We need a small AC servo motor with a built-in encoder for the level axes of a big electronics-assembly machine builder. They'd take about 20,000 a year and they reopen the price every year, so aim for a factory cost of €45 in year one and 3% less each year after. It's a 50 W motor: 0.159 N m at 3000 rpm, 4500 rpm top speed, 0.49 N m peak for up to 2 s. That has to hold in 40 °C air, bolted to an aluminium plate of 250 x 250 x 6 mm. Nothing drops when the power is off.

The machine side is fixed: 54 mm square flange, 50 h7 pilot, four M4 socket screws on a 60 mm circle put in from behind, 8 h6 shaft ending 24 mm in front of the face. Behind the face we have 80 mm. The motor stays inside the flange square except on top, where it may reach 45 mm from the shaft axis. Keep it under 600 g with leads but without plugs. Belts pull 76 N across the shaft, 4 mm from its end, and it sees 39 N along it either way. The bearings should last 20,000 h at 3000 rpm under that. There's gear grease at the shaft and dust and the odd splash elsewhere; no IP number is asked. Their amplifier gives 200 V three-phase, 0.85 A continuous and 2.9 A peak, and does the overload protection. It wants 2000 pulses a turn with index on three RS-422 pairs, and the commutation states on the same pairs at power-up. Two short fixed leads end in their circular plugs, 4-pole and 9-pole. Leads get yanked, say 50 N, and a fitter must be able to swap the power lead without opening the encoder.

We have presses, lathes, mills, grinders, winding machines and an assembly hall. Outside we can get castings, extrusions, forgings, sintered parts, plastic and rubber mouldings, sheet work, circuit boards, magnets, plating and painting.

**Design reasoning**

**What the numbers ask for**

50 W at 3000 rpm (314 rad/s) is 0.159 N m. Three things load the structure: the belt, the thrust and the yanked leads. The flange fixes the diameter, so torque has to come from good use of a small round space, and the 80 mm of length is shared by two bearings, the winding and the encoder.

**How large the stator can be**

The M4 screws go in from behind, so channels for their heads run along all four corners of the body. They come within 26.2 mm of the axis at the flange and 25.8 mm at the frame's rear end, because of the casting draft. A 48 mm bore leaves a 1.8 mm wall there. A 50 mm bore would leave 0.8 mm, too little to cast and bore.

The rotor is 28 mm across in a 28.7 mm bore, an air gap of 0.35 mm. Over a stack of 11.9 mm, rated torque asks for 0.159 / (2π x 14.2² x 11.9 mm³), about 11 kPa of shear in the gap, and the peak about 33 kPa. Neodymium magnets give that without a longer stack.

**Eight poles and coils on single teeth**

With four poles the yoke would carry twice the flux and need about 4.5 mm instead of 2.3 mm, out of slots 6 mm deep. Eight poles leave that room to copper.

A distributed winding spans a pole pitch, about 14.5 mm at mid-slot, and its end turns cross. A coil on one tooth spans 3.8 mm and stands 3 mm off the insulator. It is also wound straight onto the stack by a needle, which serves the cost target. So there are twelve teeth, each with 116 turns of 0.25 mm wire. Over the enamel that is 116 x 0.069 = 8.0 mm² in a room of 12.6 mm², a fill of 64%, and 1.2 mm stays free between coils for the needle.

Twelve slots and eight poles cog every 15°. The magnets lie in two rows 7.5° apart, so the main part of the cogging cancels. One rotor sheet does both rows, because half the pack is turned over. At 4500 rpm a 0.62 g magnet pulls outward with about 1.7 N. The bond holds that, and a resin-bonded aramid wrap is the second safeguard.

**Current and heat**

The winding should give about 0.22 N m per ampere when hot, an estimate to be tested. Rated torque with seal and bearing drag then takes 0.77 A, and the peak about 2.4 A. A phase has about 7 Ω cold, so rated copper loss is 3 x 0.77² x 7 x 1.29 = 16 W. With iron and friction about 20 W goes through the flange. At an estimated 1.5 K/W on the given plate the housing reaches 70 °C, and the winding about 95 °C.

At peak the copper takes about 156 W into 28 g, near 15 K/s. Two seconds end around 127 °C, inside class F. Epoxy potting carries the heat from coils to frame.

**One casting from flange to stator**

An extruded body with two end castings is the obvious alternative. It adds a machined joint, which sits in the heat path and between pilot and stator. At this volume a die-cast A380 frame with its flange costs one tool and saves those operations. The seats of front bearing and stator are bored in one chucking, which protects the air gap. A second A380 casting closes the rear on a 47.98 mm spigot, with a dowel and four M2.5 x 20 screws that grip 6.6 mm. Both castings have about 1° of draft and 0.5 mm of stock on machined faces.

**Belt pull, thrust and the shaft**

The belt acts 29.2 mm in front of the front bearing's middle, and the bearings are 31.8 mm apart. The front one carries 76 x 61.0 / 31.8 = 146 N, the rear one 70 N. Thrust plus preload is 39 + 23 = 62 N. For a 608 of about 3.3 kN the equivalent load is 0.56 x 146 + 1.9 x 62 = 200 N, which gives (3300 / 200)³ = 4,500 million turns, or 25,000 h. The 626, with 2.3 kN against 0.56 x 70 + 1.9 x 23 = 83 N, outlasts it. A thin 8 x 16 x 5 bearing of about 1.3 kN would save room but last about 1,500 h.

The 608 is located both ways, so thrust ends in the frame next to the flange and cannot close the encoder's gap. The 626 behind slides, and a wave washer preloads the pair. Both are shielded and have C3 clearance, since tight journals and a warm rotor use up normal clearance.

The C45 shaft is most stressed in the grooves at either end of the front bearing. The circlip groove, 7.6 mm across, sees 76 N x 25.7 mm / 43 mm³ = 45 MPa, and the grinding relief at the bearing's rear end about the same. Tripled for the notch that is 135 MPa, against about 250 MPa for C45 in rotating bending.

**Reading the angle from one side**

A resolver does not give the pulses that the amplifier wants. A transmissive encoder needs a lamp on one side of the disc and a reader on the other. One reflective chip does both from a single board, which serves the cost target. It reads a 26 mm glass disc across 1.7 mm and tolerates 0.5 mm either way. The disc's hub stops on a shaft shoulder, so the gap needs no setting. The zero is measured against the back voltage and stored. The price is that a new board or disc means storing it again.

**Two leads that can be pulled**

Each lead ends under its own PBT outlet. A crimp ring on the jacket sits between ribs, so the cores take no pull. If 50 N lifts the front of the power outlet, it pries about the screws' collars, since the edge rests on sponge, and puts 50 x 11.5 / 2.2 = 260 N on two M2.5 screws, 39 MPa in each.

The encoder outlet stands on the plastic cover, where screws fit only at the rear. A tongue under a bridge holds its nose. It takes 50 x 15.0 / 18.5 = 41 N, under 30 MPa at its root; PBT-GF30 breaks near 120 MPa.

The phases end in a keyed plug on a circuit-board ring that links the coils. The earth core has its own lug and screw. Two screws free the power outlet, and the encoder stays closed.

**Making and buying**

Sheets of both packs are 0.35 mm M270-35A from progressive dies. One moulded insulator serves both ends of the stator. Cover and outlets are moulded, gaskets die-cut, grommets moulded in nitrile. Bearings, magnets, seal, disc, chip, connectors and plugs are bought.

**Order of assembly and service**

The stator is insulated, wound, bonded into the frame and potted. The front bearing goes in from behind, then the connection ring is soldered. The rotor is guided through the stator into the bearing; its circlip and the seal follow from the front. Then come the bracket, disc and board. The encoder lead is plugged in with the cover held off on a loop of slack, and the power lead goes on last.

**Checked against the brief**

- Torque, speed, current and temperatures: to be tested. The estimates are 0.77 A rated and about 2.4 A peak, with about 145 V needed at 4500 rpm.
- Mounting sizes: met, 54 mm flange, 50 h7 pilot, four 4.5 mm holes on 60 mm, 8 h6 shaft ending at 24 mm.
- Room: met, 71.5 of 80 mm behind the face, 38.2 of 45 mm above the axis, and within 54 mm at the sides.
- Mass: met by estimate, about 500 g with leads and without plugs.
- Shaft loads and 20,000 h: met for the bearings by calculation. Grease and seal lip are to be tested.
- Grease, dust and splashes: to be tested. The cover's gasket has only 1 mm of land outside the body screws' recesses; if it leaks, they need sealant.
- Encoder signals: to be tested on the amplifier. The chip is chosen for them, but no separate line driver is modelled; unless the chip drives RS-422 itself, the board needs one.
- 50 N on the leads: stresses are low, to be tested.
- Power lead swap: met.
- Plugs: 4 and 9 poles; the buyer must name the mating type.
- Cost: not costed; a costing against €45, then 3% less a year, is due before release. The single frame casting, needle-wound coils, shared insulator and rotor sheet, and one-chip encoder serve it.

Weak spots remain. The rear insulator has 0.4 mm to the bracket, so each stator pack must be gauged for height. The power lead leaves toward the mounting plate with 23.0 mm of room; a bend of three diameters needs 23.8 mm, so against the 250 mm plate it is bent to 2.9 diameters. The outlet must move back 0.8 mm, or the lead be thinner. The phase connector is rated for 105 °C, only 10 K above the steady winding temperature and below its peak. It must be measured in place, and a hotter-rated type fitted if it goes over. There is no brake and no temperature sensor, which the level axes and the amplifier's protection allow.

design.py (build123d, millimetres) builds the pieces and their assembly, and ends with product, the parts list, where each made piece names the folder of its shop programs. Its other words: bodies: what moves as one, the first standing still; joins: how the copies of a body hold; joints: a tree, each at 0 in the pose drawn; flexible: thin and springy; cables: drawn only; order: each copy with the way it comes from, and how far; show: about six seconds of the product at work; stands: false if it is held, hung or bolted down; mounted: what a wall, door or bench holds; in_place: wound, tied or threaded where it sits; carries: the load of its use; yearly: how many are made in a year; spec: the ratings, loads, sizes and flows of such a product; drives: what moves each axis; tools: tool points with their payload; tolerances: datums, sizes and fits that matter, by piece. Part 1 of 2:

FILE: design.py
"""50 W AC servo motor: 54 mm flange, 12 slots, 8 poles, optical encoder, two leads with circular plugs."""
from functools import cache
from math import cos, radians, sin, tan

from build123d import *


# Pieces on the motor's axis are built with z running back from the mounting face and y up.

# ---- Outside
SIDE, CORNER_R, FLANGE_T = 54, 5, 5
HALF = SIDE / 2
CHANNEL, CHANNEL_R, EDGE_R = 9.5, 3.7, 2  # corner channels clear ISO 4762 M4 heads
FRAME_END, BRACKET_END, LENGTH = 31, 47.2, 71.5
GASKET_T, GASKET_GAP, GASKET_LAND = 1.5, 1, 3.1  # sponge, squeezed by 27 to 40 %
COVER_START = BRACKET_END + GASKET_GAP
DRAFT, FINE_DRAFT, STOCK, LEAD_IN = 1, 0.5, 0.5, 0.3
FRAME_DRAFT = 0.9
PAD, PAD_START, PAD_END = 26.3, 21, 44.5  # flat for the power outlet, across frame and bracket

# ---- Frame, cast with its flange: pilot 50 h7, four 4.5 holes on PCD 60
PILOT_D, PILOT_H, PILOT_CHAMFER = 49.99, 2.5, 0.5
MOUNT_PCD, MOUNT_D = 60, 4.5
POCKET_IN, POCKET_OUT, POCKET_DEPTH, RIB_W, RIB_SUNK = 15, 22.5, 5, 7, 0.4
SEAL_D, SEAL_W, SEAL_FLOOR = 25, 7, 4.7
HUB_ROOT_R, HUB_R, HUB_END, HUB_BORE = 14.4, 14, 14.9, 19
FLOOR_Z, FLOOR_R, FLOOR_FILLET, SHOULDER_R = 5.5, 22.8, 0.8, 23.1  # room of the front end turns
FORK_R, FORK_W, FORK_H = 21, 2.2, 3.7  # two ribs clock the stator
TIE_X, TIE_Y, TIE_DRILL, TIE_THREAD, TIE_SEAT = 23.1, 13.6, 8.2, 7.4, 44.4  # screws of the rear bracket
TIES = [(sx * TIE_X, sy * TIE_Y) for sx, sy in ((1, 1), (-1, 1), (-1, -1), (1, -1))]
DOWEL_D, DOWEL_L, DOWEL_SUNK, FRAME_DOWEL = 2.5, 6, 3.5, (TIE_Y, -TIE_X)
DOWEL_CORE, DOWEL_DRILL = 2.3, 4.5
DOWEL_SEAT, DOWEL_HOLE = 2.48, 2.6  # m6 pins, tight in their reamed seats, free in what they locate
TAP_DRILL = {2.5: 2.05, 3: 2.5}
PITCH = {2.5: 0.45, 3: 0.5}
CLEAR = {2.2: 2.4, 2.5: 2.8, 3: 3.2}
PILOT_HOLE, PILOT_DEPTH = 1.7, 7  # for 2.2 screws that form their thread in plastic
POINT = 140

# ---- Bearings: bore, outside, width, outside of the inner ring
# The wave washer pushes the front bearing against its shoulder. Its outer ring is bonded, and a shim fills the circlip's play.
FRONT_BEARING, FRONT_Z = (8, 22, 7, 12.5), 5.7
REAR_BEARING, REAR_Z = (6, 19, 6, 10.2), 38
FRONT_SEAT, REAR_SEAT = 22.02, 19.01  # the rear ring slides
FRONT_END, REAR_END = FRONT_Z + FRONT_BEARING[2], REAR_Z + REAR_BEARING[2]
BORE_GROOVE_D, BORE_GROOVE_W = 23, 1.1  # DIN 472, 22 x 1
SHIM = (16, 21.9, 0.1)  # DIN 988
SHAFT_GROOVE_D, SHAFT_GROOVE_W = 7.6, 0.9
WAVE_ROOM = 1.1

# ---- Shaft: output 8 h6, journals k5
SHAFT_D, SHAFT_OUT, SHAFT_CHAMFER = 7.995, 24, 0.5
CENTRE_D, CENTRE_DRILL, CENTRE_THREAD = 5, 9, 7
FRONT_JOURNAL, COLLAR_D, CORE_SEAT, WAIST_D, REAR_JOURNAL = 8.006, 11.5, 10.06, 9, 6.006
NECK_D, TAIL_D, TAIL_Z, SHAFT_END = 5.9, 4.49, 48, 54.4
TAIL_FLAT, TAIL_FLAT_W = 1.9, 3  # for the set screw of the disc's hub
SHAFT_GROOVES = [(FRONT_Z - SHAFT_GROOVE_W, SHAFT_GROOVE_D), (FRONT_END - SHAFT_GROOVE_W, 7.7),
                 (REAR_Z, 5.7), (TAIL_Z, 4.2)]  # circlip groove and three grinding reliefs: start, floor

# ---- Stator: u runs out along a tooth
PLATE_T, PLATE_IN, PLATE_OUT, CHEEK_H, PEG_H = 1, 14.45, 23.85, 3.4, 1.2
GATE_FLAT = 23.3  # on the insulator's rim, from the axis: a gate vestige of 0.5 stays 0.2 off the frame's bore
WALL_IN, WALL_OUT, WALL_H, RESIN_H = 21.75, 22.7, 5, 4.5
LUG_W, KEY_ANGLE = 4, 270
LUGS = {0: 1.3, 180: 1.3, KEY_ANGLE: 3.3}  # on the insulator's wall: angle and height; the tall one is the key
SHEET, SHEETS, STACK_Z = 0.35, 34, HUB_END + PLATE_T  # the front insulator's plate stops on the frame's shoulder
STACK = SHEET * SHEETS
STACK_END, WOUND_L = STACK_Z + STACK, STACK + 2 * PLATE_T
TEETH, FRAME_BORE, STATOR_D, STATOR_BORE = 12, 48, 47.94, 28.7
TOOTH_PITCH = 360 / TEETH
HALF_PITCH = TOOTH_PITCH / 2
TOOTH_ANGLES = [HALF_PITCH + k * TOOTH_PITCH for k in range(TEETH)]
TOOTH_W, TIP_U, YOKE_U, TIP_R, YOKE_R, SLOT_MOUTH = 3.4, 15.6, 21.6, 15, 21.7, 1.6
NOTCH_D, NOTCH_ANGLES = 2, (45, 135, 195, 345)
LINER = 0.2
# u and thickness of a coil's side: 12.6 mm2, which 116 turns of 0.297 over the enamel fill to 64 %; 1.2 stays free for the needle
COIL_SIDE = [(15.85, 1.72), (20.8, 3.05), (21.15, 1.3)]
COIL_IN, COIL_OUT = COIL_SIDE[0][0], COIL_SIDE[1][0]
RING_Z, RING_T, RING_IN, RING_OUT, RING_NOTCH = STACK_END + WALL_H, 1, 14.8, 22.5, 21.2
COIL_ENDS, COIL_END_HOLE = (19.1, 16.2), 0.7  # u of start and finish; their solder joints stay 3.3 from the earthed bracket

# ---- Power connection: heights are from the axis
PHASE_PITCH, PHASE_SOCKET, PHASE_MOUTH, PHASE_PLUG_END = 2.5, (10, 4.2, 6), 25.8, 28.5  # socket: width, thickness, depth
EARTH_R, EARTH_ANGLE, EARTH_Z, LOCK_WASHER_T = 17.2, 60, 40.4, 0.4
BLADE_W, BLADE_T, BLADE_HEEL, BLADE_END = 2.8, 0.5, 12.4, 24.3  # flat tab 2.8 x 0.5, DIN 46244
RECEPTACLE_START, RECEPTACLE_END = 17.8, 30
CORE_WIRE, SIGNAL_WIRE = 1.3, 0.7

# ---- Rotor
POLES, SKEW, CORE_D, CORE_BORE = 8, 7.5, 23.5, 10
NIB_W, NIB_H, INDEX_R, INDEX_D = 0.8, 0.5, 8.2, 2
MAGNET_ARC, MAGNET_T, MAGNET_EDGE, MAGNET_L, GLUE = 39.5, 2.05, 0.75, 5.9, 0.05
ROTOR_D = 28

# ---- Rear bracket
BRACKET_HALF = 26.9
SPIGOT_D, SPIGOT_H = 47.98, 1.8
ROOM_R, ROOM_END, WEB_Z, WEB_END, REAR_HUB_R, REAR_HUB_Z, SHAFT_HOLE = 22.9, 36.5, 44.4, 47, 12, 37, 8
LEAD_SLOT_W, LEAD_SLOT_END, LAND_R = 11, 41.3, 20.6
COVER_SCREWS = [(sx * 12.5, sy * 21.8) for sx, sy in ((1, 1), (-1, 1), (-1, -1), (1, -1))]
COVER_COLLAR_D, COUNTERBORE, COLLAR_SEAT_H, COVER_DRILL, COVER_THREAD = 4.7, 5, 0.7, 7, 6.2
OUTLET_DRILL, OUTLET_THREAD = 5.3, 4.6

# ---- Encoder: one chip lights the disc and reads it from the same side
DISC_Z, DISC_D, DISC_T, DISC_BORE, TRACK_R = 53.4, 26, 1, 10, 10.5
DISC_SEAT_D, DISC_SPIGOT, DISC_HUB_BORE, DISC_HUB_END, SET_SCREW_Z = 14.5, 9.6, 4.5, 54.7, 50.8
DETECTOR_W, DETECTOR_H, READ_GAP = 5, 0.9, 1.7  # the chip bears 0.5 either way in its gap and 0.4 off its track
BOARD_Z, BOARD_R, BOARD_T = DISC_Z + DISC_T + READ_GAP + DETECTOR_H, 20, 1.6
BOARD_POST_R, BOARD_POST_D, BOARD_DRILL, BOARD_THREAD = 16.8, 5.8, 6, 5.2
BOARD_SCREWS, BOARD_DOWELS = (35, 215), (150, 325)
WAYS, SIGNAL_SOCKET, SOCKET_AT, SIGNAL_PLUG_OUT = 9, (11, 2.9, 4.25), (11.5, 1), 2
SLACK_Y, SLACK_R, SLACK_RISE = -8, 6.5, 2.5  # a loop in the cores lets the cover stand 50 off while they are plugged in

# ---- Encoder cover
COVER_HALF, COVER_WALL, COVER_PAD = 26.6, 2, 26.7
WELL_R, WELL_BOSS_R, WELL_FLOOR = 2.7, 4.2, 2
WINDOW_W, WINDOW_L, WINDOW_Z = 11.5, 6.4, 60.6  # the plug is threaded through it
TONGUE_X, TONGUE_W, TONGUE_T, BRIDGE_L, BRIDGE_WALL = 1.2, 4, 2, 1.9, 1.8  # they hold the outlet's nose down

# ---- Outlets: built upright, z from their underside, y from the mounting face
OUTLET_WALL = 1.5
POWER_Y, POWER_L, POWER_W, POWER_H, POWER_TOP = 33.5, 18.6, 30, 10.9, 15
EAR_H, EAR_IN, EAR_SEAT, POWER_SCREW_X = 5.6, 11.8, 5.1, 12
POWER_FRONT = POWER_Y - POWER_L / 2
POWER_D, POWER_AXIS, POWER_RING = 6.8, 5.4, 9.2
SIGNAL_PLAN = [(2.4, 50.2), (11.8, 56.8), (11.8, 59.5), (7, 65)]
SIGNAL_H, SIGNAL_TOP, SIGNAL_SLANT = 9.5, 18.6, 35
SIGNAL_D, SIGNAL_AXIS, SIGNAL_RING, SIGNAL_ALONG = 4.8, 4.7, 7.6, 4.3
TAB_W, TAB_END, TAB_T, TAB_SCREW_X, TAB_SCREW_Y = 14, 70.5, 3, 4.4, 67.7
GUSSET_W, GUSSET_H = 2.4, 8.4
GROMMET_WALL, GROMMET_SQUEEZE, GROMMET_LIP = 0.9, 0.2, 1.2
CRIMP_L, CRIMP_EAR, ANCHOR_RIB, ANCHOR_PLAY = 2, 1.9, 1.1, 0.15
COLLAR_END = OUTLET_WALL + ANCHOR_PLAY + GROMMET_LIP
JACKET_END = COLLAR_END + ANCHOR_RIB + 2 * ANCHOR_PLAY + CRIMP_L

# ---- Plugs: ring diameter and length, body diameter, nut start, end and flats, whole length
POWER_PLUG = dict(ring=28, ring_l=13, body=23, nut=(35, 45), flats=22, length=57, cable=POWER_D)
SIGNAL_PLUG = dict(ring=22.5, ring_l=13, body=16.5, nut=(60, 68), flats=19, length=73, cable=SIGNAL_D)
SADDLE_L, SADDLE_SCREW_X, SADDLE_EAR = 7, 10, 3.5
RING_WINDOW_Z, RING_WINDOW_ANGLE = 4.2, 45


def polar(r, angle):
    return r * cos(radians(angle)), r * sin(radians(angle))


def turned(point, angle):
    c, s = polar(1, angle)
    return point[0] * c - point[1] * s, point[0] * s + point[1] * c


def both_sides(half):
    """An outline that is symmetric about x = 0, from its right half."""
    return [*half, *[(-x, y) for x, y in reversed(half)]]


def profile(*points):
    """A half section (r, z) to revolve about z."""
    with BuildSketch(Plane.XZ) as half:
        with BuildLine():
            Polyline(*points, close=True)
        make_face()
    return half.sketch


def body_section(z, half, wall=0):
    """The square with four corner channels, or the room inside a wall of it."""
    flat, arm = half - wall, half - CHANNEL - wall
    with BuildSketch(Plane.XY.offset(z)) as section:
        Rectangle(2 * flat, 2 * arm)
        Rectangle(2 * arm, 2 * flat)
        fillet(section.vertices().sort_by_distance((0, 0, 0))[4:], max(EDGE_R - wall, 1))
        fillet(section.vertices().sort_by_distance((0, 0, 0))[:4], CHANNEL_R + wall)
    return section.sketch


def drill_point(d):
    return d / 2 / tan(radians(POINT / 2))


def blind_hole(size, core, drilled, finished):
    """A blind hole that is drilled, then tapped or reamed, from z = 0 down."""
    with BuildPart() as hole:
        revolve(profile((0, 0), (size / 2, 0), (size / 2, -finished), (core / 2, -finished), (core / 2, -drilled),
                        (0, -drilled - drill_point(core))), Axis.Z)
    return hole.part


def blind_thread(size, drilled, tapped):
    return blind_hole(size, TAP_DRILL[size], drilled, tapped)


def dowel_seat():
    return blind_hole(DOWEL_SEAT, DOWEL_CORE, DOWEL_DRILL, DOWEL_SUNK)


def pilot_hole():
    """A cored hole for a thread-forming screw, from z = 0 down."""
    with BuildPart() as hole:
        Cone(PILOT_HOLE / 2 - 0.03, PILOT_HOLE / 2 + 0.04, PILOT_DEPTH, align=(Align.CENTER, Align.CENTER, Align.MAX))
    return hole.part


def top_plane(height):
    """A plane on top of the body, looking up; its y runs back along the axis."""
    return Plane(origin=(0, height, 0), x_dir=(-1, 0, 0), z_dir=(0, 1, 0))


# ================================================================ Housing
@cache
def winding_room(end):
    """The frame's cast hollow round its bearing hub, from the floor to z = end"""
    shoulder = HUB_END + STOCK
    with BuildPart() as room:
        revolve(profile((HUB_ROOT_R, FLOOR_Z), (FLOOR_R, FLOOR_Z), (SHOULDER_R, shoulder), (HUB_R, shoulder)), Axis.Z)
        fillet(room.edges().filter_by(GeomType.CIRCLE).group_by(Axis.Z)[0], FLOOR_FILLET)
        with BuildSketch(Plane.XY.offset(FLOOR_Z).rotated((0, 0, KEY_ANGLE))):  # fork for the insulator's key
            with Locations(*[(FORK_R, side * (LUG_W + FORK_W) / 2) for side in (1, -1)]):
                RectangleRounded(4, FORK_W, 0.8, align=(Align.MIN, Align.CENTER))
        extrude(amount=FORK_H, taper=3, mode=Mode.SUBTRACT)
        with BuildSketch(-Plane.XY.offset(FLOOR_Z)):  # the flange's ribs are cored from behind
            with PolarLocations((HUB_ROOT_R + FLOOR_R) / 2, 4, 45):
                SlotOverall(5.6, 3)
        extrude(amount=4.6, taper=4)
        if end < shoulder:
            split(bisect_by=Plane.XY.offset(end), keep=Keep.BOTTOM)
    return room.part


@cache
def frame_casting():
    front, back, shoulder = -PILOT_H - STOCK, FRAME_END + STOCK, HUB_END + STOCK
    seal, bore, seat, stator = (d / 2 - STOCK for d in (SEAL_D, HUB_BORE, FRONT_BEARING[1], FRAME_BORE))
    room = winding_room(shoulder)
    with BuildPart() as pocket:  # one of four arcs between the diagonal ribs
        with BuildSketch(Plane.XY.offset(front)) as arc:
            Circle(POCKET_OUT)
            Circle(POCKET_IN, mode=Mode.SUBTRACT)
            with Locations((0, RIB_W / 2 / cos(radians(45)))):
                Polygon((0, 0), (HALF, HALF), (-HALF, HALF), align=None, mode=Mode.INTERSECT)
            fillet(arc.vertices(), 1.2)
        extrude(amount=POCKET_DEPTH + STOCK, taper=4)
        fillet(pocket.edges().group_by(Axis.Z)[-1], 0.6)
    with BuildPart() as casting:
        with BuildSketch(Plane.XY.offset(-STOCK)):
            RectangleRounded(SIDE, SIDE, CORNER_R)
        extrude(amount=FLANGE_T + STOCK, taper=FRAME_DRAFT)
        extrude(body_section(-STOCK, HALF), back + STOCK, taper=FRAME_DRAFT)
        revolve(profile((0, front), (PILOT_D / 2 + 0.35, front), (PILOT_D / 2 + STOCK, -STOCK), (0, -STOCK)), Axis.Z)
        with PolarLocations(0, 4):
            add(pocket.part, mode=Mode.SUBTRACT)
        revolve(profile((POCKET_IN - 0.2, front), (POCKET_OUT + 0.2, front), (POCKET_OUT, RIB_SUNK - PILOT_H),
                        (POCKET_IN, RIB_SUNK - PILOT_H)), Axis.Z, mode=Mode.SUBTRACT)  # the ribs lie below the two turned rims
        add(room, mode=Mode.SUBTRACT)
        revolve(profile((0, front), (seal + 0.2, front), (seal - 0.2, SEAL_FLOOR - STOCK), (bore + 0.1, SEAL_FLOOR - STOCK),
                        (bore - 0.1, FRONT_Z + STOCK), (seat - 0.3, FRONT_Z + STOCK), (seat + 0.2, shoulder),
                        (stator - 0.25, shoulder), (stator + 0.25, back), (0, back)), Axis.Z, mode=Mode.SUBTRACT)
    return casting.part


def make_frame():
    pilot, seal, bore, seat, groove, stator = (d / 2 for d in (PILOT_D, SEAL_D, HUB_BORE, FRONT_SEAT, BORE_GROOVE_D, FRAME_BORE))
    tapped, reamed = blind_thread(2.5, TIE_DRILL, TIE_THREAD), dowel_seat()
    with BuildPart() as frame:
        add(frame_casting())
        revolve(profile((0, -FLANGE_T), (SIDE, -FLANGE_T), (SIDE, 0), (pilot, 0), (pilot, PILOT_CHAMFER - PILOT_H),
                        (pilot - PILOT_CHAMFER, -PILOT_H), (seal + LEAD_IN, -PILOT_H), (seal, LEAD_IN - PILOT_H), (seal, SEAL_FLOOR),
                        (bore, SEAL_FLOOR), (bore, FRONT_END), (0, FRONT_END)), Axis.Z, mode=Mode.SUBTRACT)
        revolve(profile((0, FRONT_Z), (seat, FRONT_Z), (seat, FRONT_END), (groove, FRONT_END), (groove, FRONT_END + BORE_GROOVE_W),
                        (seat, FRONT_END + BORE_GROOVE_W), (seat, HUB_END - LEAD_IN), (seat + LEAD_IN, HUB_END), (stator, HUB_END),
                        (stator, FRAME_END - LEAD_IN), (stator + LEAD_IN, FRAME_END), (SIDE, FRAME_END), (SIDE, FRAME_END + 1),
                        (0, FRAME_END + 1)), Axis.Z, mode=Mode.SUBTRACT)  # seats of bearing and stator
        with Locations((0, PAD, PAD_START)):
            Box(SIDE, 1, LENGTH, align=(Align.CENTER, Align.MIN, Align.MIN), mode=Mode.SUBTRACT)
        with PolarLocations(MOUNT_PCD / 2, 4, 45):
            Hole(MOUNT_D / 2)
        with Locations(*[(x, y, FRAME_END) for x, y in TIES]):
            add(tapped, mode=Mode.SUBTRACT)
        with Locations((*FRAME_DOWEL, FRAME_END)):
            add(reamed, mode=Mode.SUBTRACT)
    return frame.part


def lead_slot():
    """The bracket's opening for the power socket; it is open toward the frame, so the bracket slides over the socket"""
    with BuildPart() as slot:
        for z, lean in ((LEAD_SLOT_END, 0), (FRAME_END - SPIGOT_H - STOCK, 0.6)):
            with BuildSketch(Plane.XY.offset(z)):
                with Locations((0, ROOM_R + 1)):
                    Rectangle(LEAD_SLOT_W + 2 * lean, 10 + 2 * lean)
        loft(ruled=True)
        fillet(slot.edges().group_by(Axis.Z)[-1].filter_by(Axis.Y), 1)
    return slot.part


@cache
def bracket_casting():
    front, back, nose = FRAME_END - STOCK, BRACKET_END + STOCK, FRAME_END - SPIGOT_H - STOCK
    seat, floor, room, slot = REAR_BEARING[1] / 2 - STOCK, REAR_END + WAVE_ROOM - STOCK, ROOM_R - LEAD_IN, lead_slot()
    with BuildPart() as casting:
        extrude(body_section(front, BRACKET_HALF), back - front, taper=DRAFT)
        revolve(profile((0, nose), (FRAME_BORE / 2 + 0.35, nose), (FRAME_BORE / 2 + STOCK, front), (0, front)), Axis.Z)
        revolve(profile((0, nose), (room, nose), (room - 0.2, ROOM_END + 1), (room - 0.7, WEB_Z), (REAR_HUB_R + 0.4, WEB_Z),
                        (REAR_HUB_R, REAR_HUB_Z), (seat + 0.2, REAR_HUB_Z), (seat - 0.3, floor), (SHAFT_HOLE / 2 - 0.3, floor),
                        (SHAFT_HOLE / 2 - 0.6, WEB_END), (LAND_R, WEB_END), (LAND_R + back - WEB_END, back), (0, back)),
                Axis.Z, mode=Mode.SUBTRACT)
        fillet(casting.edges().filter_by(GeomType.CIRCLE).filter_by_position(Axis.Z, WEB_Z - 0.01, WEB_Z + 0.01), 1)
        add(slot, mode=Mode.SUBTRACT)
        with BuildSketch(Plane.XY.offset(WEB_Z + STOCK).rotated((0, 0, EARTH_ANGLE))):  # boss of the earth screw
            SlotCenterPoint(((EARTH_R + LAND_R) / 2, 0), (EARTH_R, 0), 6.4)
        extrude(amount=EARTH_Z - WEB_Z - STOCK, taper=2)
        with BuildSketch(Plane.XY.offset(WEB_END)):  # posts of the encoder board
            with Locations(*[polar(BOARD_POST_R, a) for a in BOARD_SCREWS + BOARD_DOWELS]):
                Circle(BOARD_POST_D / 2)
        extrude(amount=BOARD_Z + STOCK - WEB_END, taper=2)
    return casting.part


def make_rear_bracket():
    spigot, nose, seat, floor = SPIGOT_D / 2, FRAME_END - SPIGOT_H, REAR_SEAT / 2, REAR_END + WAVE_ROOM
    cover_hole, board_hole = blind_thread(2.5, COVER_DRILL, COVER_THREAD), blind_thread(2.5, BOARD_DRILL, BOARD_THREAD)
    outlet_hole, reamed = blind_thread(2.5, OUTLET_DRILL, OUTLET_THREAD), dowel_seat()
    with BuildPart() as bracket:
        add(bracket_casting())
        revolve(profile((0, nose - 1), (SIDE, nose - 1), (SIDE, FRAME_END), (spigot, FRAME_END), (spigot, nose + LEAD_IN),
                        (spigot - LEAD_IN, nose), (ROOM_R + LEAD_IN, nose), (ROOM_R, nose + LEAD_IN), (ROOM_R, ROOM_END),
                        (seat + LEAD_IN, ROOM_END), (seat + LEAD_IN, REAR_HUB_Z), (seat, REAR_HUB_Z + LEAD_IN),
                        (seat, floor), (SHAFT_HOLE / 2, floor), (SHAFT_HOLE / 2, BRACKET_END), (0, BRACKET_END)),
                Axis.Z, mode=Mode.SUBTRACT)
        revolve(profile((0, BOARD_Z), (LAND_R, BOARD_Z), (LAND_R, BRACKET_END), (SIDE, BRACKET_END), (SIDE, BOARD_Z + 1),
                        (0, BOARD_Z + 1)), Axis.Z, mode=Mode.SUBTRACT)
        with Locations((0, PAD, PAD_END)):
            Box(SIDE, 1, LENGTH, align=(Align.CENTER, Align.MIN, Align.MAX), mode=Mode.SUBTRACT)
        with Locations(*[(x, y, BRACKET_END) for x, y in TIES]):
            CounterBoreHole(CLEAR[2.5] / 2, COUNTERBORE / 2, BRACKET_END - TIE_SEAT)
        with Locations((*polar(EARTH_R, EARTH_ANGLE), BRACKET_END)):
            Hole(3 / 2)
        with Locations(Location((*FRAME_DOWEL, FRAME_END), (180, 0, 0))):
            Hole(DOWEL_HOLE / 2, DOWEL_SUNK)
        with Locations(*[(x, y, BRACKET_END) for x, y in COVER_SCREWS]):
            add(cover_hole, mode=Mode.SUBTRACT)
            Hole(COUNTERBORE / 2, COLLAR_SEAT_H)
        for angles, hole in ((BOARD_SCREWS, board_hole), (BOARD_DOWELS, reamed)):
            with Locations(*[(*polar(BOARD_POST_R, a), BOARD_Z) for a in angles]):
                add(hole, mode=Mode.SUBTRACT)
        with Locations(top_plane(PAD)):
            with Locations((POWER_SCREW_X, POWER_Y), (-POWER_SCREW_X, POWER_Y)):
                add(outlet_hole, mode=Mode.SUBTRACT)
    return bracket.part


# ================================================================ Stator
def about_x(lower):
    """A line that is symmetric about y = 0, from its lower half."""
    return [*lower, *[(x, -y) for x, y in reversed(lower) if y]]


def slot_wall():
    """The iron round one slot about +x, from one edge of its mouth to the other."""
    return about_x([(TIP_R, -SLOT_MOUTH / 2), *[turned((u, TOOTH_W / 2), -HALF_PITCH) for u in (TIP_U, YOKE_U)], (YOKE_R, 0)])


def slot_outline():
    return [(STATOR_BORE / 2 - 1, -SLOT_MOUTH / 2), *slot_wall(), (STATOR_BORE / 2 - 1, SLOT_MOUTH / 2)]


def make_stator_lamination():
    with BuildPart() as lamination:
        with BuildSketch():
            Circle(STATOR_D / 2)
            Circle(STATOR_BORE / 2, mode=Mode.SUBTRACT)
            with PolarLocations(0, TEETH):
                Polygon(*slot_outline(), align=None, mode=Mode.SUBTRACT)
            with Locations(*[polar(STATOR_D / 2, a) for a in NOTCH_ANGLES]):  # notches line up the sheets and the insulators
                Circle(NOTCH_D / 2, mode=Mode.SUBTRACT)
        extrude(amount=SHEET)
    return lamination.part


def make_slot_liner():
    """Film, creased to the slot; it reaches through both insulators' plates."""
    with BuildPart() as liner:
        with BuildSketch():
            with BuildLine():
                FilletPolyline(*slot_wall(), radius=2 * LINER)
                offset(amount=LINER, side=Side.LEFT)
            make_face()
        extrude(amount=WOUND_L)
    return liner.part


@cache
def make_end_insulator():
    """z = 0 lies on the stack."""
    top = WALL_H + LUGS[KEY_ANGLE]
    lean = (top - PLATE_T) * tan(radians(FINE_DRAFT))
    with BuildPart() as crest:  # the wall carries the connection ring, and its lugs locate it
        Cylinder(PLATE_OUT, WALL_H, align=(Align.CENTER, Align.CENTER, Align.MIN))
        for angle, height in LUGS.items():
            with BuildSketch(Plane.YZ.rotated((0, 0, angle))) as lug:
                with Locations((0, WALL_H)):
                    Trapezoid(LUG_W, height, 90 - DRAFT, align=(Align.CENTER, Align.MIN))
                chamfer(lug.vertices().group_by(Axis.Y)[-1], LEAD_IN)
            extrude(amount=WALL_OUT + STOCK)
    with BuildPart() as insulator:
        revolve(profile((WALL_IN, PLATE_T), (WALL_OUT, PLATE_T), (WALL_OUT - lean, top), (WALL_IN + lean, top)), Axis.Z)
        add(crest.part, mode=Mode.INTERSECT)
        with BuildSketch():
            Circle(PLATE_OUT)
            Circle(PLATE_IN, mode=Mode.SUBTRACT)
            with PolarLocations(0, TEETH):
                Polygon(*slot_outline(), align=None, mode=Mode.SUBTRACT)
                Rectangle(COIL_IN, 2 * SLOT_MOUTH, align=(Align.MIN, Align.CENTER), mode=Mode.SUBTRACT)
            with Locations((GATE_FLAT, 0)):  # the gate is sunk on a flat
                Rectangle(PLATE_OUT, SIDE, align=(Align.MIN, Align.CENTER), mode=Mode.SUBTRACT)
        extrude(amount=PLATE_T)
        with BuildSketch(Plane.XY.offset(PLATE_T)):  # cheeks keep the wire out of the bore
            with PolarLocations(COIL_IN - 0.5, TEETH, HALF_PITCH):
                Rectangle(1, TOOTH_W - 0.1)
        extrude(amount=CHEEK_H - PLATE_T, taper=DRAFT)
        with BuildSketch():  # pegs enter the stack's notches
            with Locations(*[polar(STATOR_D / 2, a) for a in NOTCH_ANGLES]):
                Circle(NOTCH_D / 2 - GLUE)
            Circle(PLATE_OUT, mode=Mode.INTERSECT)
        extrude(amount=-PEG_H)
    return insulator.part


@cache
def coil_body():
    """The winding's outside, about the tooth along +x; z = 0 is the stack's middle."""
    with BuildPart() as body:
        for u, layers in COIL_SIDE:
            with BuildSketch(Plane.YZ.offset(u)):
                RectangleRounded(TOOTH_W + 2 * (LINER + layers), WOUND_L + 2 * layers, layers + 0.3)
        loft(ruled=True)
        with BuildSketch(Plane.XY.offset(WOUND_L / 2 + 0.5)):  # tinned ends
            with Locations(*[(u, 0) for u in COIL_ENDS]):
                Circle(COIL_END_HOLE / 2 - 0.1)
        extrude(amount=WALL_H + RING_T - PLATE_T)
    return body.part


def make_coil():
    with BuildPart() as coil:
        add(coil_body())
        Box(SIDE, TOOTH_W + 2 * LINER, WOUND_L, mode=Mode.SUBTRACT)
    return coil.part


def ring_outline():
    """The connection ring with its notches, and the tongue that carries the power socket up into the bracket's slot."""
    with BuildSketch() as outline:
        Circle(RING_OUT)
        Rectangle(PHASE_SOCKET[0], PHASE_MOUTH, align=(Align.CENTER, Align.MIN))
        fillet(outline.vertices().filter_by(lambda v: v.Y > RING_IN), 0.5)
        for angle in LUGS:
            with PolarLocations(RING_NOTCH, 1, angle):
                RectangleRounded(4, LUG_W + 0.2, 0.5, align=(Align.MIN, Align.CENTER), mode=Mode.SUBTRACT)
        Circle(RING_IN, mode=Mode.SUBTRACT)
    return outline.sketch


def make_connection_ring():
    with BuildPart() as ring:
        extrude(ring_outline(), RING_T)
        with Locations(*[polar(u, a) for a in TOOTH_ANGLES for u in COIL_ENDS]):
            Hole(COIL_END_HOLE / 2)
    return ring.part


INSULATOR_PLACES = [Location((0, 0, STACK_Z), (0, 180, 0)), Pos(0, 0, STACK_END)]
COIL_PLACES = [Location((0, 0, STACK_Z + STACK / 2), (0, 0, a)) for a in TOOTH_ANGLES]


def make_potting():
    """One pour to one level, flange down, before the connection ring is on. The frame, the bonded stack and the rear insulator's
    wall are the vessel. A plain mandrel of the stator's bore seals on the hub's end, holds the coil ends in a comb at the
    ring's hole pattern, and is drawn out backward."""
    bore, level, dam = STATOR_BORE / 2, STACK_END + RESIN_H, (WALL_IN + WALL_OUT) / 2
    room, insulator, winding = winding_room(HUB_END), make_end_insulator(), coil_body()
    mouth = SLOT_MOUTH / 2 - LINER / 2
    lane = about_x([(bore + GLUE, -mouth), (TIP_R + 1.5 * LINER, -mouth),
                    *[turned((u + 0.1, TOOTH_W / 2 + LINER), -HALF_PITCH) for u in (COIL_IN, COIL_OUT)], (YOKE_R - LINER - GLUE, 0)])
    with BuildPart() as potting:
        add(room)
        with BuildSketch(Plane.XY.offset(HUB_END)):
            with PolarLocations(0, TEETH):
                Polygon(*lane, align=None)
        extrude(amount=WOUND_L)
        revolve(profile((bore, STACK_END + PLATE_T), (dam, STACK_END + PLATE_T), (dam, level), (bore, level)), Axis.Z)
        with Locations(*INSULATOR_PLACES):
            add(insulator, mode=Mode.SUBTRACT)
        with Locations(*COIL_PLACES):
            add(winding, mode=Mode.SUBTRACT)
    return potting.part


# ================================================================ Rotor
def shaft_outline(stock=0):
    """(r, z) from the output end to the encoder end, without grooves; stock is left on what is ground."""
    out, front, rear, tail = (d / 2 + stock for d in (SHAFT_D, FRONT_JOURNAL, REAR_JOURNAL, TAIL_D))
    groove, neck = SHAFT_GROOVES[0][0], NECK_D / 2
    return [(SHAFT_D / 2 - SHAFT_CHAMFER, -SHAFT_OUT), (out, SHAFT_CHAMFER + stock - SHAFT_OUT), (out, groove),
            (front, FRONT_Z), (front, FRONT_END),
            (COLLAR_D / 2, FRONT_END), (COLLAR_D / 2, STACK_Z), (CORE_SEAT / 2, STACK_Z), (CORE_SEAT / 2, STACK_END + 0.5),
            (WAIST_D / 2, STACK_END + 2), (WAIST_D / 2, REAR_Z), (rear, REAR_Z), (rear, REAR_END), (neck, REAR_END + LEAD_IN),
            (neck, TAIL_Z - 0.1), (neck - 0.1, TAIL_Z), (tail, TAIL_Z), (tail, SHAFT_END - LEAD_IN - stock),
            (TAIL_D / 2 - LEAD_IN, SHAFT_END)]


def make_shaft():
    with BuildPart() as shaft:
        revolve(profile((0, CENTRE_D / 2 / tan(radians(30)) - SHAFT_OUT), (CENTRE_D / 2, -SHAFT_OUT), *shaft_outline(),
                        (0, SHAFT_END)), Axis.Z)
        for z, floor in SHAFT_GROOVES:
            revolve(profile((floor / 2, z), (COLLAR_D, z), (COLLAR_D, z + SHAFT_GROOVE_W), (floor / 2, z + SHAFT_GROOVE_W)),
                    Axis.Z, mode=Mode.SUBTRACT)
        tapped = blind_thread(3, CENTRE_DRILL, CENTRE_THREAD)  # the centre hole's M3 thread
        with Locations(-Plane.XY.offset(-SHAFT_OUT)):
            add(tapped, mode=Mode.SUBTRACT)
        with Locations((TAIL_FLAT, 0, SET_SCREW_Z)):
            Box(1, TAIL_D, TAIL_FLAT_W, align=(Align.MIN, Align.CENTER, Align.CENTER), mode=Mode.SUBTRACT)
    return shaft.part


def make_rotor_lamination():
    with BuildPart() as lamination:
        with BuildSketch():
            Circle(CORE_D / 2)
            with PolarLocations(CORE_D / 2, POLES, 180 / POLES):  # nibs space the magnets and carry their torque
                RectangleRounded(2 * NIB_H, NIB_W, 0.2)
            Circle(CORE_BORE / 2, mode=Mode.SUBTRACT)
            with PolarLocations(INDEX_R, 2, SKEW / 2):  # for the stacking pins; the rear half is turned over, which gives the skew
                Circle(INDEX_D / 2, mode=Mode.SUBTRACT)
        extrude(amount=SHEET)
    return lamination.part


def make_magnet():
    seat, end = CORE_D / 2 + GLUE, MAGNET_ARC / 2
    with BuildPart() as magnet:
        with BuildSketch():
            with BuildLine():
                under = ThreePointArc(polar(seat, -end), (seat, 0), polar(seat, end))
                crown = ThreePointArc(polar(seat + MAGNET_EDGE, -end), (seat + MAGNET_T, 0), polar(seat + MAGNET_EDGE, end))
                Line(under @ 0, crown @ 0)
                Line(under @ 1, crown @ 1)
            make_face()
        extrude(amount=MAGNET_L / 2, both=True)
    return magnet.part


def make_sleeve(bore, outside, length):
    with BuildPart() as sleeve:
        with BuildSketch():
            Circle(outside / 2)
            Circle(bore / 2, mode=Mode.SUBTRACT)
        extrude(amount=length)
    return sleeve.part


def make_inner_ring(bore, outside, width, shoulder):
    with BuildPart() as ring:
        add(make_sleeve(bore, shoulder, width))
        chamfer(ring.edges().filter_by(GeomType.CIRCLE).group_by(SortBy.RADIUS)[0], LEAD_IN)
        with Locations((0, 0, width / 2)):  # raceway
            Torus((bore + outside) / 4, 0.28 * width + 0.03, mode=Mode.SUBTRACT)
    return ring.part


def make_outer_ring(bore, outside, width, shoulder):
    """With its shields, and the track of its balls."""
    with BuildPart() as ring:
        add(make_sleeve(shoulder + 0.5, outside, width))
        chamfer(ring.edges().filter_by(GeomType.CIRCLE).group_by(SortBy.RADIUS)[-1], LEAD_IN)
        with Locations((0, 0, 0), (0, 0, width)):
            Cylinder(outside / 2 - 1.8, 0.6, mode=Mode.SUBTRACT)
        with Locations((0, 0, width / 2)):
            Torus((bore + outside) / 4, 0.28 * width)
    return ring.part


def make_bore_circlip():
    r = BORE_GROOVE_D / 2
    with BuildPart() as clip:
        with BuildSketch():
            Circle(r)
            with Locations((0, 0.5)):
                Circle(r - 2, mode=Mode.SUBTRACT)
            with Locations(polar(r - 2.3, 68), polar(r - 2.3, 112)):
                Circle(1.9)
                Circle(1, mode=Mode.SUBTRACT)
            with Locations((0, r)):
                Rectangle(4, r, mode=Mode.SUBTRACT)
        extrude(amount=-1)
    return clip.part


def make_shaft_circlip():
    r = SHAFT_GROOVE_D / 2
    with BuildPart() as clip:
        with BuildSketch():
            Circle(r + 1.2)
            Circle(r, mode=Mode.SUBTRACT)
            with Locations((0, r)):
                Rectangle(1.5, r, mode=Mode.SUBTRACT)
        extrude(amount=-0.8)
    return clip.part


def make_wave_washer():
    """Three waves of 0.2 strip, drawn 0.1 into the bearing that they press."""
    strip, swing = 0.2, (WAVE_ROOM - 0.1) / 2
    with BuildPart() as washer:
        for start in (0, 180):
            for angle in range(start, start + 181, 10):
                with BuildSketch(Plane.XZ.rotated((0, 0, angle))):
                    with Locations((8.1, strip / 2 + swing * (1 - cos(radians(3 * angle))))):
                        Rectangle(2.2, strip)
            loft()
    return washer.part


def make_oil_seal():
    """z = 0 is the outer face; the sealing lip and the dust lip are drawn as the shaft spreads them."""
    r, lip = SEAL_D / 2, 4
    with BuildPart() as seal:
        revolve(profile((r, LEAD_IN), (r - LEAD_IN, 0), (11, 0), (10.7, 0.6), (9.1, 0.6), (8.8, 0.1), (7.4, 0.1), (7, 0.6), (5.9, 0.6),
                        (5.5, 0), (lip, 0), (lip, 0.4), (4.8, 1.6), (lip, 4.8), (lip, 5.1), (4.7, 6), (6.2, 6), (6.2, 1.9),
                        (11, 1.9), (11, SEAL_W), (r - LEAD_IN, SEAL_W), (r, SEAL_W - 0.6)), Axis.Z)
    return seal.part


# ================================================================ Encoder
def make_block(length, width, height):
    with BuildPart() as block:
        with BuildSketch():
            RectangleRounded(length, width, 0.3)
        extrude(amount=height)
    return block.part


def make_disc_hub():
    """It stops on the shaft's shoulder, which sets the reading gap. Its spigot has room to grow in the glass when hot."""
    bore, spigot = DISC_HUB_BORE / 2, DISC_SPIGOT / 2
    with BuildPart() as hub:
        revolve(profile((bore + 0.2, TAIL_Z), (DISC_SEAT_D / 2, TAIL_Z),
                        (DISC_SEAT_D / 2, DISC_Z), (spigot, DISC_Z), (spigot, DISC_HUB_END - LEAD_IN),
                        (spigot - LEAD_IN, DISC_HUB_END), (bore, DISC_HUB_END), (bore, TAIL_Z + 0.2)), Axis.Z)
        with BuildSketch(Plane.YZ):
            with Locations((0, SET_SCREW_Z)):
                Circle(3 / 2)
        extrude(amount=DISC_SEAT_D, mode=Mode.SUBTRACT)
    return hub.part


def make_encoder_board():
    with BuildPart() as board:
        with BuildSketch():
            Circle(BOARD_R)
            for angles, hole in ((BOARD_SCREWS, CLEAR[2.5]), (BOARD_DOWELS, DOWEL_HOLE)):
                with Locations(*[polar(BOARD_POST_R, a) for a in angles]):
                    Circle(hole / 2, mode=Mode.SUBTRACT)
        extrude(amount=BOARD_T)
    return board.part


def make_socket(width, thickness, depth):
    """A board header; its mouth is at z = 0, and its room lies off centre as a key."""
    with BuildPart() as socket:
        Box(width, thickness, depth, align=(Align.CENTER, Align.CENTER, Align.MAX))
        with Locations((0, 0.15, 0)):
            Box(width - 1.6, thickness - 1.1, depth - 1.25, align=(Align.CENTER, Align.CENTER, Align.MAX), mode=Mode.SUBTRACT)
    return socket.part


def make_socket_plug(width, thickness, depth, proud):
    with BuildPart() as plug:
        with Locations((0, 0.15, 0)):  # friction lock: 0.04 tight across
            Box(width - 1.56, thickness - 1.1, depth - 1.25, align=(Align.CENTER, Align.CENTER, Align.MAX))
        chamfer(plug.edges().group_by(Axis.Z)[0], LEAD_IN)
        Box(width - 1, thickness - 0.3, proud, align=(Align.CENTER, Align.CENTER, Align.MIN))
    return plug.part


# ================================================================ Covers and gaskets
def signal_footprint(plane=Plane.XY):
    """What the encoder outlet stands on, with its screw tab."""
    with BuildSketch(plane) as footprint:
        Polygon(*both_sides([*SIGNAL_PLAN, (TAB_W / 2, TAB_END)]), align=None)
        fillet(footprint.vertices(), 1.5)
    return footprint.sketch


def bridge_opening():
    """The way for the outlet's tongue under the cover's bridge."""
    with BuildPart() as opening:
        with Locations((-TONGUE_X, COVER_PAD, COVER_START)):
            Box(TONGUE_W + 2 * ANCHOR_PLAY, GASKET_GAP + TONGUE_T, BRIDGE_L, align=(Align.CENTER, Align.MIN, Align.MIN))
    return opening.part


@cache
def cover_skin():
    """The encoder cover before it is hollowed."""
    floor, opening = COVER_START + WELL_FLOOR, bridge_opening()
    with BuildPart() as skin:
        extrude(body_section(COVER_START, COVER_HALF), LENGTH - COVER_START, taper=DRAFT)
        fillet(skin.edges().group_by(Axis.Z)[-1], 1)
        extrude(signal_footprint(top_plane(COVER_PAD)), -1)
        with BuildSketch(Plane.XY.offset(COVER_START)) as bridge:
            with Locations((-TONGUE_X, COVER_PAD - 1)):
                Rectangle(TONGUE_W + 2 * BRIDGE_WALL, 1 + GASKET_GAP + 2 * TONGUE_T, align=(Align.CENTER, Align.MIN))
            fillet(bridge.vertices().group_by(Axis.Y)[-1], 1)
        extrude(amount=BRIDGE_L)
        add(opening, mode=Mode.SUBTRACT)
        with Locations(*[(x, y, floor) for x, y in COVER_SCREWS]):  # screw wells
            Cone(WELL_R, WELL_R + 0.25, LENGTH - floor, align=(Align.CENTER, Align.CENTER, Align.MIN), mode=Mode.SUBTRACT)
    return skin.part


def cover_opening(z, inset=0):
    """The cover's inside, round the channels and the four screw wells."""
    flat = COVER_HALF - COVER_WALL - inset
    arm, diagonal = flat - CHANNEL, 2 * (COVER_HALF - CHANNEL) - 0.6 - 1.4 * inset
    x, y = (v - WELL_BOSS_R - inset for v in COVER_SCREWS[0])
    quarter = [(flat, arm), (diagonal - arm, arm), (diagonal - y, y), (x, y), (x, flat)]
    with BuildSketch(Plane.XY.offset(z)) as opening:
        Polygon(*both_sides([*[(a, -b) for a, b in reversed(quarter)], *quarter]), align=None)
        corners = opening.vertices().sort_by_distance((0, 0, 0))
        fillet(corners[4:], 1)
        fillet(opening.vertices().sort_by_distance((0, 0, 0))[:4], WELL_BOSS_R + inset)
    return opening.sketch


@cache
def cover_room():
    back = LENGTH - COVER_WALL
    with BuildPart() as room:
        loft([cover_opening(COVER_START), cover_opening(back, (back - COVER_START) * tan(radians(DRAFT)))], ruled=True)
        fillet(room.edges().group_by(Axis.Z)[-1], 0.7)
        with BuildSketch(Plane((0, COVER_PAD - PILOT_DEPTH / 2, back), x_dir=(1, 0, 0), z_dir=(0, 0, -1))):  # screw bosses
            with Locations((TAB_SCREW_X + 1.5, 0), (-TAB_SCREW_X - 1.5, 0)):
                RectangleRounded(7.6, PILOT_DEPTH + 2.4, 1)
        extrude(amount=back - TAB_SCREW_Y + 2.2, taper=DRAFT, mode=Mode.SUBTRACT)
    return room.part


def make_encoder_cover():
    pilot = pilot_hole()
    with BuildPart() as cover:
        add(cover_skin())
        add(cover_room(), mode=Mode.SUBTRACT)
        with BuildSketch(-Plane.XY.offset(COVER_START)):  # collars locate the cover and limit the gasket's squeeze
            with Locations(*COVER_SCREWS):
                Circle(COVER_COLLAR_D / 2)
        extrude(amount=GASKET_GAP + COLLAR_SEAT_H, taper=2)
        with BuildSketch(-Plane.XY.offset(COVER_START + WELL_FLOOR)):
            with Locations(*COVER_SCREWS):
                Circle(CLEAR[2.5] / 2 + 0.05)
        extrude(amount=WELL_FLOOR + GASKET_GAP + COLLAR_SEAT_H, taper=DRAFT, mode=Mode.SUBTRACT)
        with BuildSketch(top_plane(COVER_PAD)):
            with Locations((0, WINDOW_Z)):
                RectangleRounded(WINDOW_W, WINDOW_L, 1)
        extrude(amount=-3, mode=Mode.SUBTRACT)
        with Locations(top_plane(COVER_PAD)):
            with Locations((TAB_SCREW_X, TAB_SCREW_Y), (-TAB_SCREW_X, TAB_SCREW_Y)):
                add(pilot, mode=Mode.SUBTRACT)
    return cover.part


def make_cover_gasket():
    with BuildPart() as gasket:
        with BuildSketch():
            add(body_section(0, COVER_HALF))
            add(cover_opening(0, GASKET_LAND - COVER_WALL + 0.1), mode=Mode.SUBTRACT)
            for x, y in COVER_SCREWS:
                with Locations((x, y)):
                    Circle(COVER_COLLAR_D / 2 + 0.05, mode=Mode.SUBTRACT)
        extrude(amount=GASKET_T)
    return gasket.part


def arch(width, axis_height, plane):
    """A round-topped opening about the plane's origin, open down to the outlet's underside."""
    with BuildSketch(plane) as opening:
        Circle(width / 2)
        Rectangle(width, axis_height, align=(Align.CENTER, Align.MAX))
    return opening.sketch


def notch_width(cable):
    return cable + 2 * (GROMMET_WALL - GROMMET_SQUEEZE)


def mouth(x, y, height, slant):
    """Where a lead leaves its outlet: z points out along the lead, y up."""
    return Plane(origin=(x, y, height), x_dir=(*polar(1, -slant), 0), z_dir=(*polar(1, -90 - slant), 0))


POWER_MOUTH = mouth(0, POWER_FRONT, POWER_AXIS, 0)
SIGNAL_MOUTH = mouth(-SIGNAL_PLAN[0][0] - polar(SIGNAL_ALONG, SIGNAL_SLANT)[0],
                     SIGNAL_PLAN[0][1] + polar(SIGNAL_ALONG, SIGNAL_SLANT)[1], SIGNAL_AXIS, SIGNAL_SLANT)
POWER_SCREWS = [(POWER_SCREW_X, POWER_Y), (-POWER_SCREW_X, POWER_Y)]
SIGNAL_SCREWS = [(TAB_SCREW_X, TAB_SCREW_Y), (-TAB_SCREW_X, TAB_SCREW_Y)]


def anchor(cable, outlet_mouth, height):
    """Two walls with two ribs each hang from an outlet's roof, and hold the crimp ring against pull, push and twist"""
    plan = Plane(origin=(outlet_mouth.origin.X, outlet_mouth.origin.Y, 0), x_dir=outlet_mouth.x_dir, z_dir=(0, 0, 1))
    slot, end = cable + 2 * (CRIMP_EAR + ANCHOR_PLAY), JACKET_END + ANCHOR_PLAY + ANCHOR_RIB
    with BuildPart() as walls:
        for side in (1, -1):
            for z in (0, height):
                lean = z * tan(radians(FINE_DRAFT))
                outer, inner, tip, play = slot / 2 + ANCHOR_RIB + lean, slot / 2 - lean, cable / 2 + LEAD_IN - lean, ANCHOR_PLAY - lean
                collar, front, back = COLLAR_END + play, JACKET_END - CRIMP_L - play, JACKET_END + play
                comb = [(outer, 1), (outer, end + lean), (tip, end + lean), (tip, back), (inner, back), (inner, front), (tip, front),
                        (tip, collar), (inner, collar), (inner, 1)]
                with BuildSketch(plan.offset(z)):
                    Polygon(*[(side * x, y) for x, y in comb[::side]], align=None)
            loft(ruled=True)
    return walls.part


def power_hood(wall):
    """The power outlet's hipped shape, or the room inside its wall."""
    slope = 0.45 * wall
    with BuildPart() as hood:
        with BuildSketch(Plane.XZ) as section:
            Polygon(*both_sides([(POWER_W, 0), (POWER_W, EAR_H - wall), (EAR_IN - slope, EAR_H - wall),
                                 (POWER_TOP / 2 - slope, POWER_H - 0.8 * wall)]), align=None)
            fillet(section.vertices().filter_by(lambda v: abs(v.X) < POWER_W / 2), 1.5)
        extrude(amount=-LENGTH)
        with BuildSketch():
            with Locations((0, POWER_Y)):
                RectangleRounded(POWER_W - 2 * wall, POWER_L - 2 * wall, 0.8)
        extrude(amount=POWER_H + 1, taper=DRAFT, mode=Mode.INTERSECT)
    return hood.part


@cache
def power_outlet_skin():
    with BuildPart() as skin:
        add(power_hood(0))
        with Locations(*[(x, y, EAR_SEAT) for x, y in POWER_SCREWS]):  # scallops for the screw heads
            Cone(2.6, 2.8, POWER_H, align=(Align.CENTER, Align.CENTER, Align.MIN), mode=Mode.SUBTRACT)
    return skin.part


def make_power_outlet():
    walls = anchor(POWER_D, POWER_MOUTH, POWER_H)
    with BuildPart() as room:
        add(power_hood(OUTLET_WALL))
        add(walls, mode=Mode.SUBTRACT)
        with Locations(*POWER_SCREWS):
            Cone(3.8, 4, POWER_H, align=(Align.CENTER, Align.CENTER, Align.MIN), mode=Mode.SUBTRACT)
    with BuildPart() as outlet:
        add(power_outlet_skin())
        add(room.part, mode=Mode.SUBTRACT)
        extrude(arch(notch_width(POWER_D), POWER_AXIS, POWER_MOUTH.offset(1)), -OUTLET_WALL - 1.5, mode=Mode.SUBTRACT)
        with BuildSketch():  # collars limit the gasket's squeeze
            with Locations(*POWER_SCREWS):
                Circle(2.2)
        extrude(amount=-GASKET_GAP)
        with BuildSketch(Plane.XY.offset(-GASKET_GAP)):
            with Locations(*POWER_SCREWS):
                Circle(CLEAR[2.5] / 2 + 0.03)
        extrude(amount=EAR_SEAT + GASKET_GAP, taper=0.6, mode=Mode.SUBTRACT)
    return outlet.part


def make_power_gasket():
    with BuildPart() as gasket:
        with BuildSketch():
            with Locations((0, (PAD_START + PAD_END) / 2)):
                RectangleRounded(POWER_W + 0.4, PAD_END - PAD_START - 0.2, 1)
            with Locations((0, LEAD_SLOT_END)):
                RectangleRounded(LEAD_SLOT_W, LEAD_SLOT_END - RING_Z, 1, align=(Align.CENTER, Align.MAX), mode=Mode.SUBTRACT)
            for x, y in POWER_SCREWS:  # open notches round the collars
                SlotCenterPoint((1.5 * x, y), (x, y), 4.5, mode=Mode.SUBTRACT)
        extrude(amount=GASKET_T)
    return gasket.part


def signal_hood(wall):
    """The encoder outlet's pointed shape with its sloping flanks, or the room inside its wall."""
    flank = SIGNAL_PLAN[1][0] + 0.4
    with BuildPart() as hood:
        with BuildSketch() as plan:
            Polygon(*both_sides(SIGNAL_PLAN), align=None)
            if wall:
                offset(amount=-wall, kind=Kind.INTERSECTION)
            fillet(plan.vertices(), 0.6 if wall else 1.5)
        extrude(amount=SIGNAL_H + 1, taper=DRAFT)
        with BuildSketch(Plane.XZ) as section:
            Polygon(*both_sides([(flank - wall, 0), (SIGNAL_TOP / 2 - 0.75 * wall, SIGNAL_H - 0.9 * wall)]), align=None)
            fillet(section.vertices().group_by(Axis.Y)[-1], 0.5 if wall else 1)
        extrude(amount=-LENGTH, mode=Mode.INTERSECT)
    return hood.part

@cache
def encoder_outlet_skin():
    tip, root, back = COVER_START + 0.1, SIGNAL_PLAN[0][1] + OUTLET_WALL, SIGNAL_PLAN[-1][1]
    with BuildPart() as skin:
        add(signal_hood(0))
        with BuildSketch():
            with Locations((0, TAB_END)):
                RectangleRounded(TAB_W, 8, 1.5, align=(Align.CENTER, Align.MAX))
        extrude(amount=TAB_T, taper=DRAFT)
        for z, width, length in ((TAB_T, GUSSET_W, TAB_END - back), (GUSSET_H, GUSSET_W - 0.8, 0.8)):  # gusset from tab to roof
            with BuildSketch(Plane.XY.offset(z)):
                with Locations((0, back - 0.5)):
                    Rectangle(width, length, align=(Align.CENTER, Align.MIN))
        loft(ruled=True)
        with BuildSketch(Plane.YZ.offset(TONGUE_X)):  # the tongue slides under the cover's bridge on its ramp
            Polygon((tip, 0), (root, 0), (root, TONGUE_T), (tip + 0.7, TONGUE_T), (tip, TONGUE_T - LEAD_IN), align=None)
        extrude(amount=TONGUE_W / 2, both=True)
    return skin.part


def make_encoder_outlet():
    walls = anchor(SIGNAL_D, SIGNAL_MOUTH, SIGNAL_H)
    with BuildPart() as room:
        add(signal_hood(OUTLET_WALL))
        add(walls, mode=Mode.SUBTRACT)
    with BuildPart() as outlet:
        add(encoder_outlet_skin())
        add(room.part, mode=Mode.SUBTRACT)
        extrude(arch(notch_width(SIGNAL_D), SIGNAL_AXIS, SIGNAL_MOUTH.offset(1)), -OUTLET_WALL - 1.5, mode=Mode.SUBTRACT)
        with BuildSketch():  # feet limit the gasket's squeeze
            with Locations(*[(x, y + 0.3) for x, y in SIGNAL_SCREWS]):
                RectangleRounded(4, 4.6, 1.9)
        extrude(amount=-GASKET_GAP)
        with Locations(*SIGNAL_SCREWS):
            Hole(CLEAR[2.2] / 2)
    return outlet.part


def make_encoder_gasket():
    with BuildPart() as gasket:
        with BuildSketch():
            add(signal_footprint())
            with Locations((0, WINDOW_Z)):
                SlotOverall(WINDOW_W - 1.3, WINDOW_L - 1.8, mode=Mode.SUBTRACT)
            for x, y in SIGNAL_SCREWS:  # open corners round the collars
                with Locations((2 * x, y + TAB_SCREW_X)):
                    RectangleRounded(2 * TAB_SCREW_X + 4.1, 2 * TAB_SCREW_X + 4.1, 2, mode=Mode.SUBTRACT)
        extrude(amount=GASKET_T)
    return gasket.part


def grommet(cable, axis_height, ring):
    """z = 0 is the outlet's face: a ring outside, a neck in the notch, a wider collar inside."""
    neck, wall = cable + 2 * GROMMET_WALL, OUTLET_WALL + ANCHOR_PLAY
    with BuildPart() as part:
        extrude(arch(neck, axis_height, Plane.XY), -wall)
        with BuildSketch():
            Circle(ring / 2)
        extrude(amount=GROMMET_LIP)
        fillet(part.edges().sort_by(Axis.Z)[-1], 0.4)
        with BuildSketch(Plane.XY.offset(-wall)) as collar:
            with Locations((0, -axis_height)):
                Rectangle(neck + 1, axis_height + neck / 2, align=(Align.CENTER, Align.MIN))
            fillet(collar.vertices().group_by(Axis.Y)[-1], neck / 2)
        extrude(amount=-GROMMET_LIP)
        Hole(cable / 2)
    return part.part


def make_power_grommet():
    return grommet(POWER_D, POWER_AXIS, POWER_RING)


def make_encoder_grommet():
    return grommet(SIGNAL_D, SIGNAL_AXIS, SIGNAL_RING)


# ================================================================ Screws, lug and plugs
def shank(d, length, tip):
    return profile((0, 0), (d / 2, 0), (d / 2, tip[1] - length), (tip[0] / 2, -length), (0, -length))


def make_cap_screw(d, length, head, key):
    with BuildPart() as screw:
        revolve(shank(d, length, (0.76 * d, 0.12 * d)), Axis.Z)
        revolve(profile((0, 0), (head / 2, 0), (head / 2, 0.9 * d), (head / 2 - 0.1 * d, d), (0, d)), Axis.Z)
        with BuildSketch(Plane.XY.offset(d)):
            RegularPolygon(key / 2, 6, major_radius=False)
        extrude(amount=-0.55 * d, mode=Mode.SUBTRACT)
    return screw.part


def make_pan_screw(d, length, head, height, pointed=False):
    with BuildPart() as screw:
        Cylinder(head / 2, height, align=(Align.CENTER, Align.CENTER, Align.MIN))
        fillet(screw.edges().sort_by(Axis.Z)[-1], 0.55 * height)
        revolve(shank(d, length, (0.2 * d, 0.8 * d) if pointed else (0.76 * d, 0.12 * d)), Axis.Z)
        for angle in (0, 90):  # cross recess
            with BuildSketch(Plane.XZ.rotated((0, 0, angle))):
                Polygon(*both_sides([(0.08 * head, 0.35 * height), (0.28 * head, height)]), align=None)
            extrude(amount=0.06 * head, both=True, mode=Mode.SUBTRACT)
    return screw.part


def make_set_screw(d, length, key):
    with BuildPart() as screw:
        revolve(shank(d, length, (0.76 * d, 0.12 * d)), Axis.Z)
        with BuildSketch():
            RegularPolygon(key / 2, 6, major_radius=False)
        extrude(amount=-1.5, mode=Mode.SUBTRACT)
    return screw.part


def make_dowel():
    with BuildPart() as dowel:
        Cylinder(DOWEL_D / 2, DOWEL_L, align=(Align.CENTER, Align.CENTER, Align.MIN))
        chamfer(dowel.edges().filter_by(GeomType.CIRCLE), DOWEL_D / 10)
    return dowel.part


def make_crimp_ring(cable):
    """Closed in a rectangular die, it bites 0.3 into the jacket; drawn at the jacket's size"""
    with BuildPart() as ring:
        with BuildSketch():
            RectangleRounded(cable + 2 * CRIMP_EAR, cable + 1.2, 0.6)
            Circle(cable / 2, mode=Mode.SUBTRACT)
        extrude(amount=CRIMP_L)
    return ring.part


def make_lock_washer():
    """Drawn pressed flat."""
    with BuildPart() as washer:
        with BuildSketch():
            Circle(3)
            Circle(1.6, mode=Mode.SUBTRACT)
            with PolarLocations(3, 9):
                Rectangle(1.4, 0.3, mode=Mode.SUBTRACT)
        extrude(amount=-LOCK_WASHER_T)
    return washer.part


def make_earth_lug():
    """Lies under z = 0. Its blade points up the bracket's slot, and its heel meets the hub when the receptacle is pushed on."""
    eye = polar(EARTH_R, EARTH_ANGLE)
    with BuildPart() as lug:
        with BuildSketch() as flat:
            with Locations((0, BLADE_HEEL)):
                Rectangle(BLADE_W, BLADE_END - BLADE_HEEL, align=(Align.CENTER, Align.MIN))
            chamfer(flat.vertices().group_by(Axis.Y)[-1], 0.7)
            with Locations(eye):
                Rectangle(eye[0], 3.5, align=(Align.MAX, Align.CENTER))
                Circle(3.2)
            fillet(flat.vertices().filter_by(lambda v: v.X < eye[0]), LEAD_IN)
            with Locations(eye):
                Circle(CLEAR[3] / 2, mode=Mode.SUBTRACT)
            with Locations((0, BLADE_END - 3)):  # the receptacle's detent catches here
                Circle(0.6, mode=Mode.SUBTRACT)
        extrude(amount=-BLADE_T)
    return lug.part


def make_earth_receptacle():
    """In the lug's coordinates. Its curls are drawn 0.02 into each face of the blade."""
    grip, barrel = BLADE_END - RECEPTACLE_START, RECEPTACLE_END - BLADE_END
    with BuildPart() as receptacle:
        with BuildSketch(top_plane(RECEPTACLE_START)):
            with Locations((0, -BLADE_T)):
                RectangleRounded(BLADE_W + 1, 1.7, 0.4)
        extrude(amount=grip + 1)
        with BuildSketch(top_plane(RECEPTACLE_START)):
            with Locations((0, -BLADE_T / 2)):
                Rectangle(BLADE_W, BLADE_T - 0.04)
        extrude(amount=grip, mode=Mode.SUBTRACT)
        with BuildSketch(top_plane(RECEPTACLE_END)):
            with Locations((0, -BLADE_T)):
                Circle(1)
                Circle(CORE_WIRE / 2, mode=Mode.SUBTRACT)
        extrude(amount=1 - barrel)
    return receptacle.part


def make_plug_ring(ring, ring_l, body, **_):
    """The plated coupling ring, with two grooves and two lanced windows; z runs from the mating face toward the cable."""
    r = ring / 2
    with BuildPart() as part:
        revolve(profile((r - 1.5, 0), (r - 0.8, 0), (r, 0.8), (r, 2.2), (r - 0.3, 2.6), (r, 3), (r, ring_l - 3),
                        (r - 0.4, ring_l - 2.5), (r, ring_l - 2), (r, ring_l - 0.5), (r - 0.5, ring_l),
                        (body / 2 - 1, ring_l), (body / 2 - 1, ring_l - 1.5), (r - 1.5, ring_l - 1.5)), Axis.Z)
        with Locations((0, 0, RING_WINDOW_Z)):
            with PolarLocations(r, 2, RING_WINDOW_ANGLE):
                Box(4, 4, 1.2, mode=Mode.SUBTRACT)
    return part.part


def contact_places(count, body):
    """Up to eight on a circle; a ninth stands in the middle."""
    around = min(count, 8)
    return [polar(0.24 * body, 360 * (k + 0.5) / around) for k in range(around)] + [(0, 0)] * (count - around)
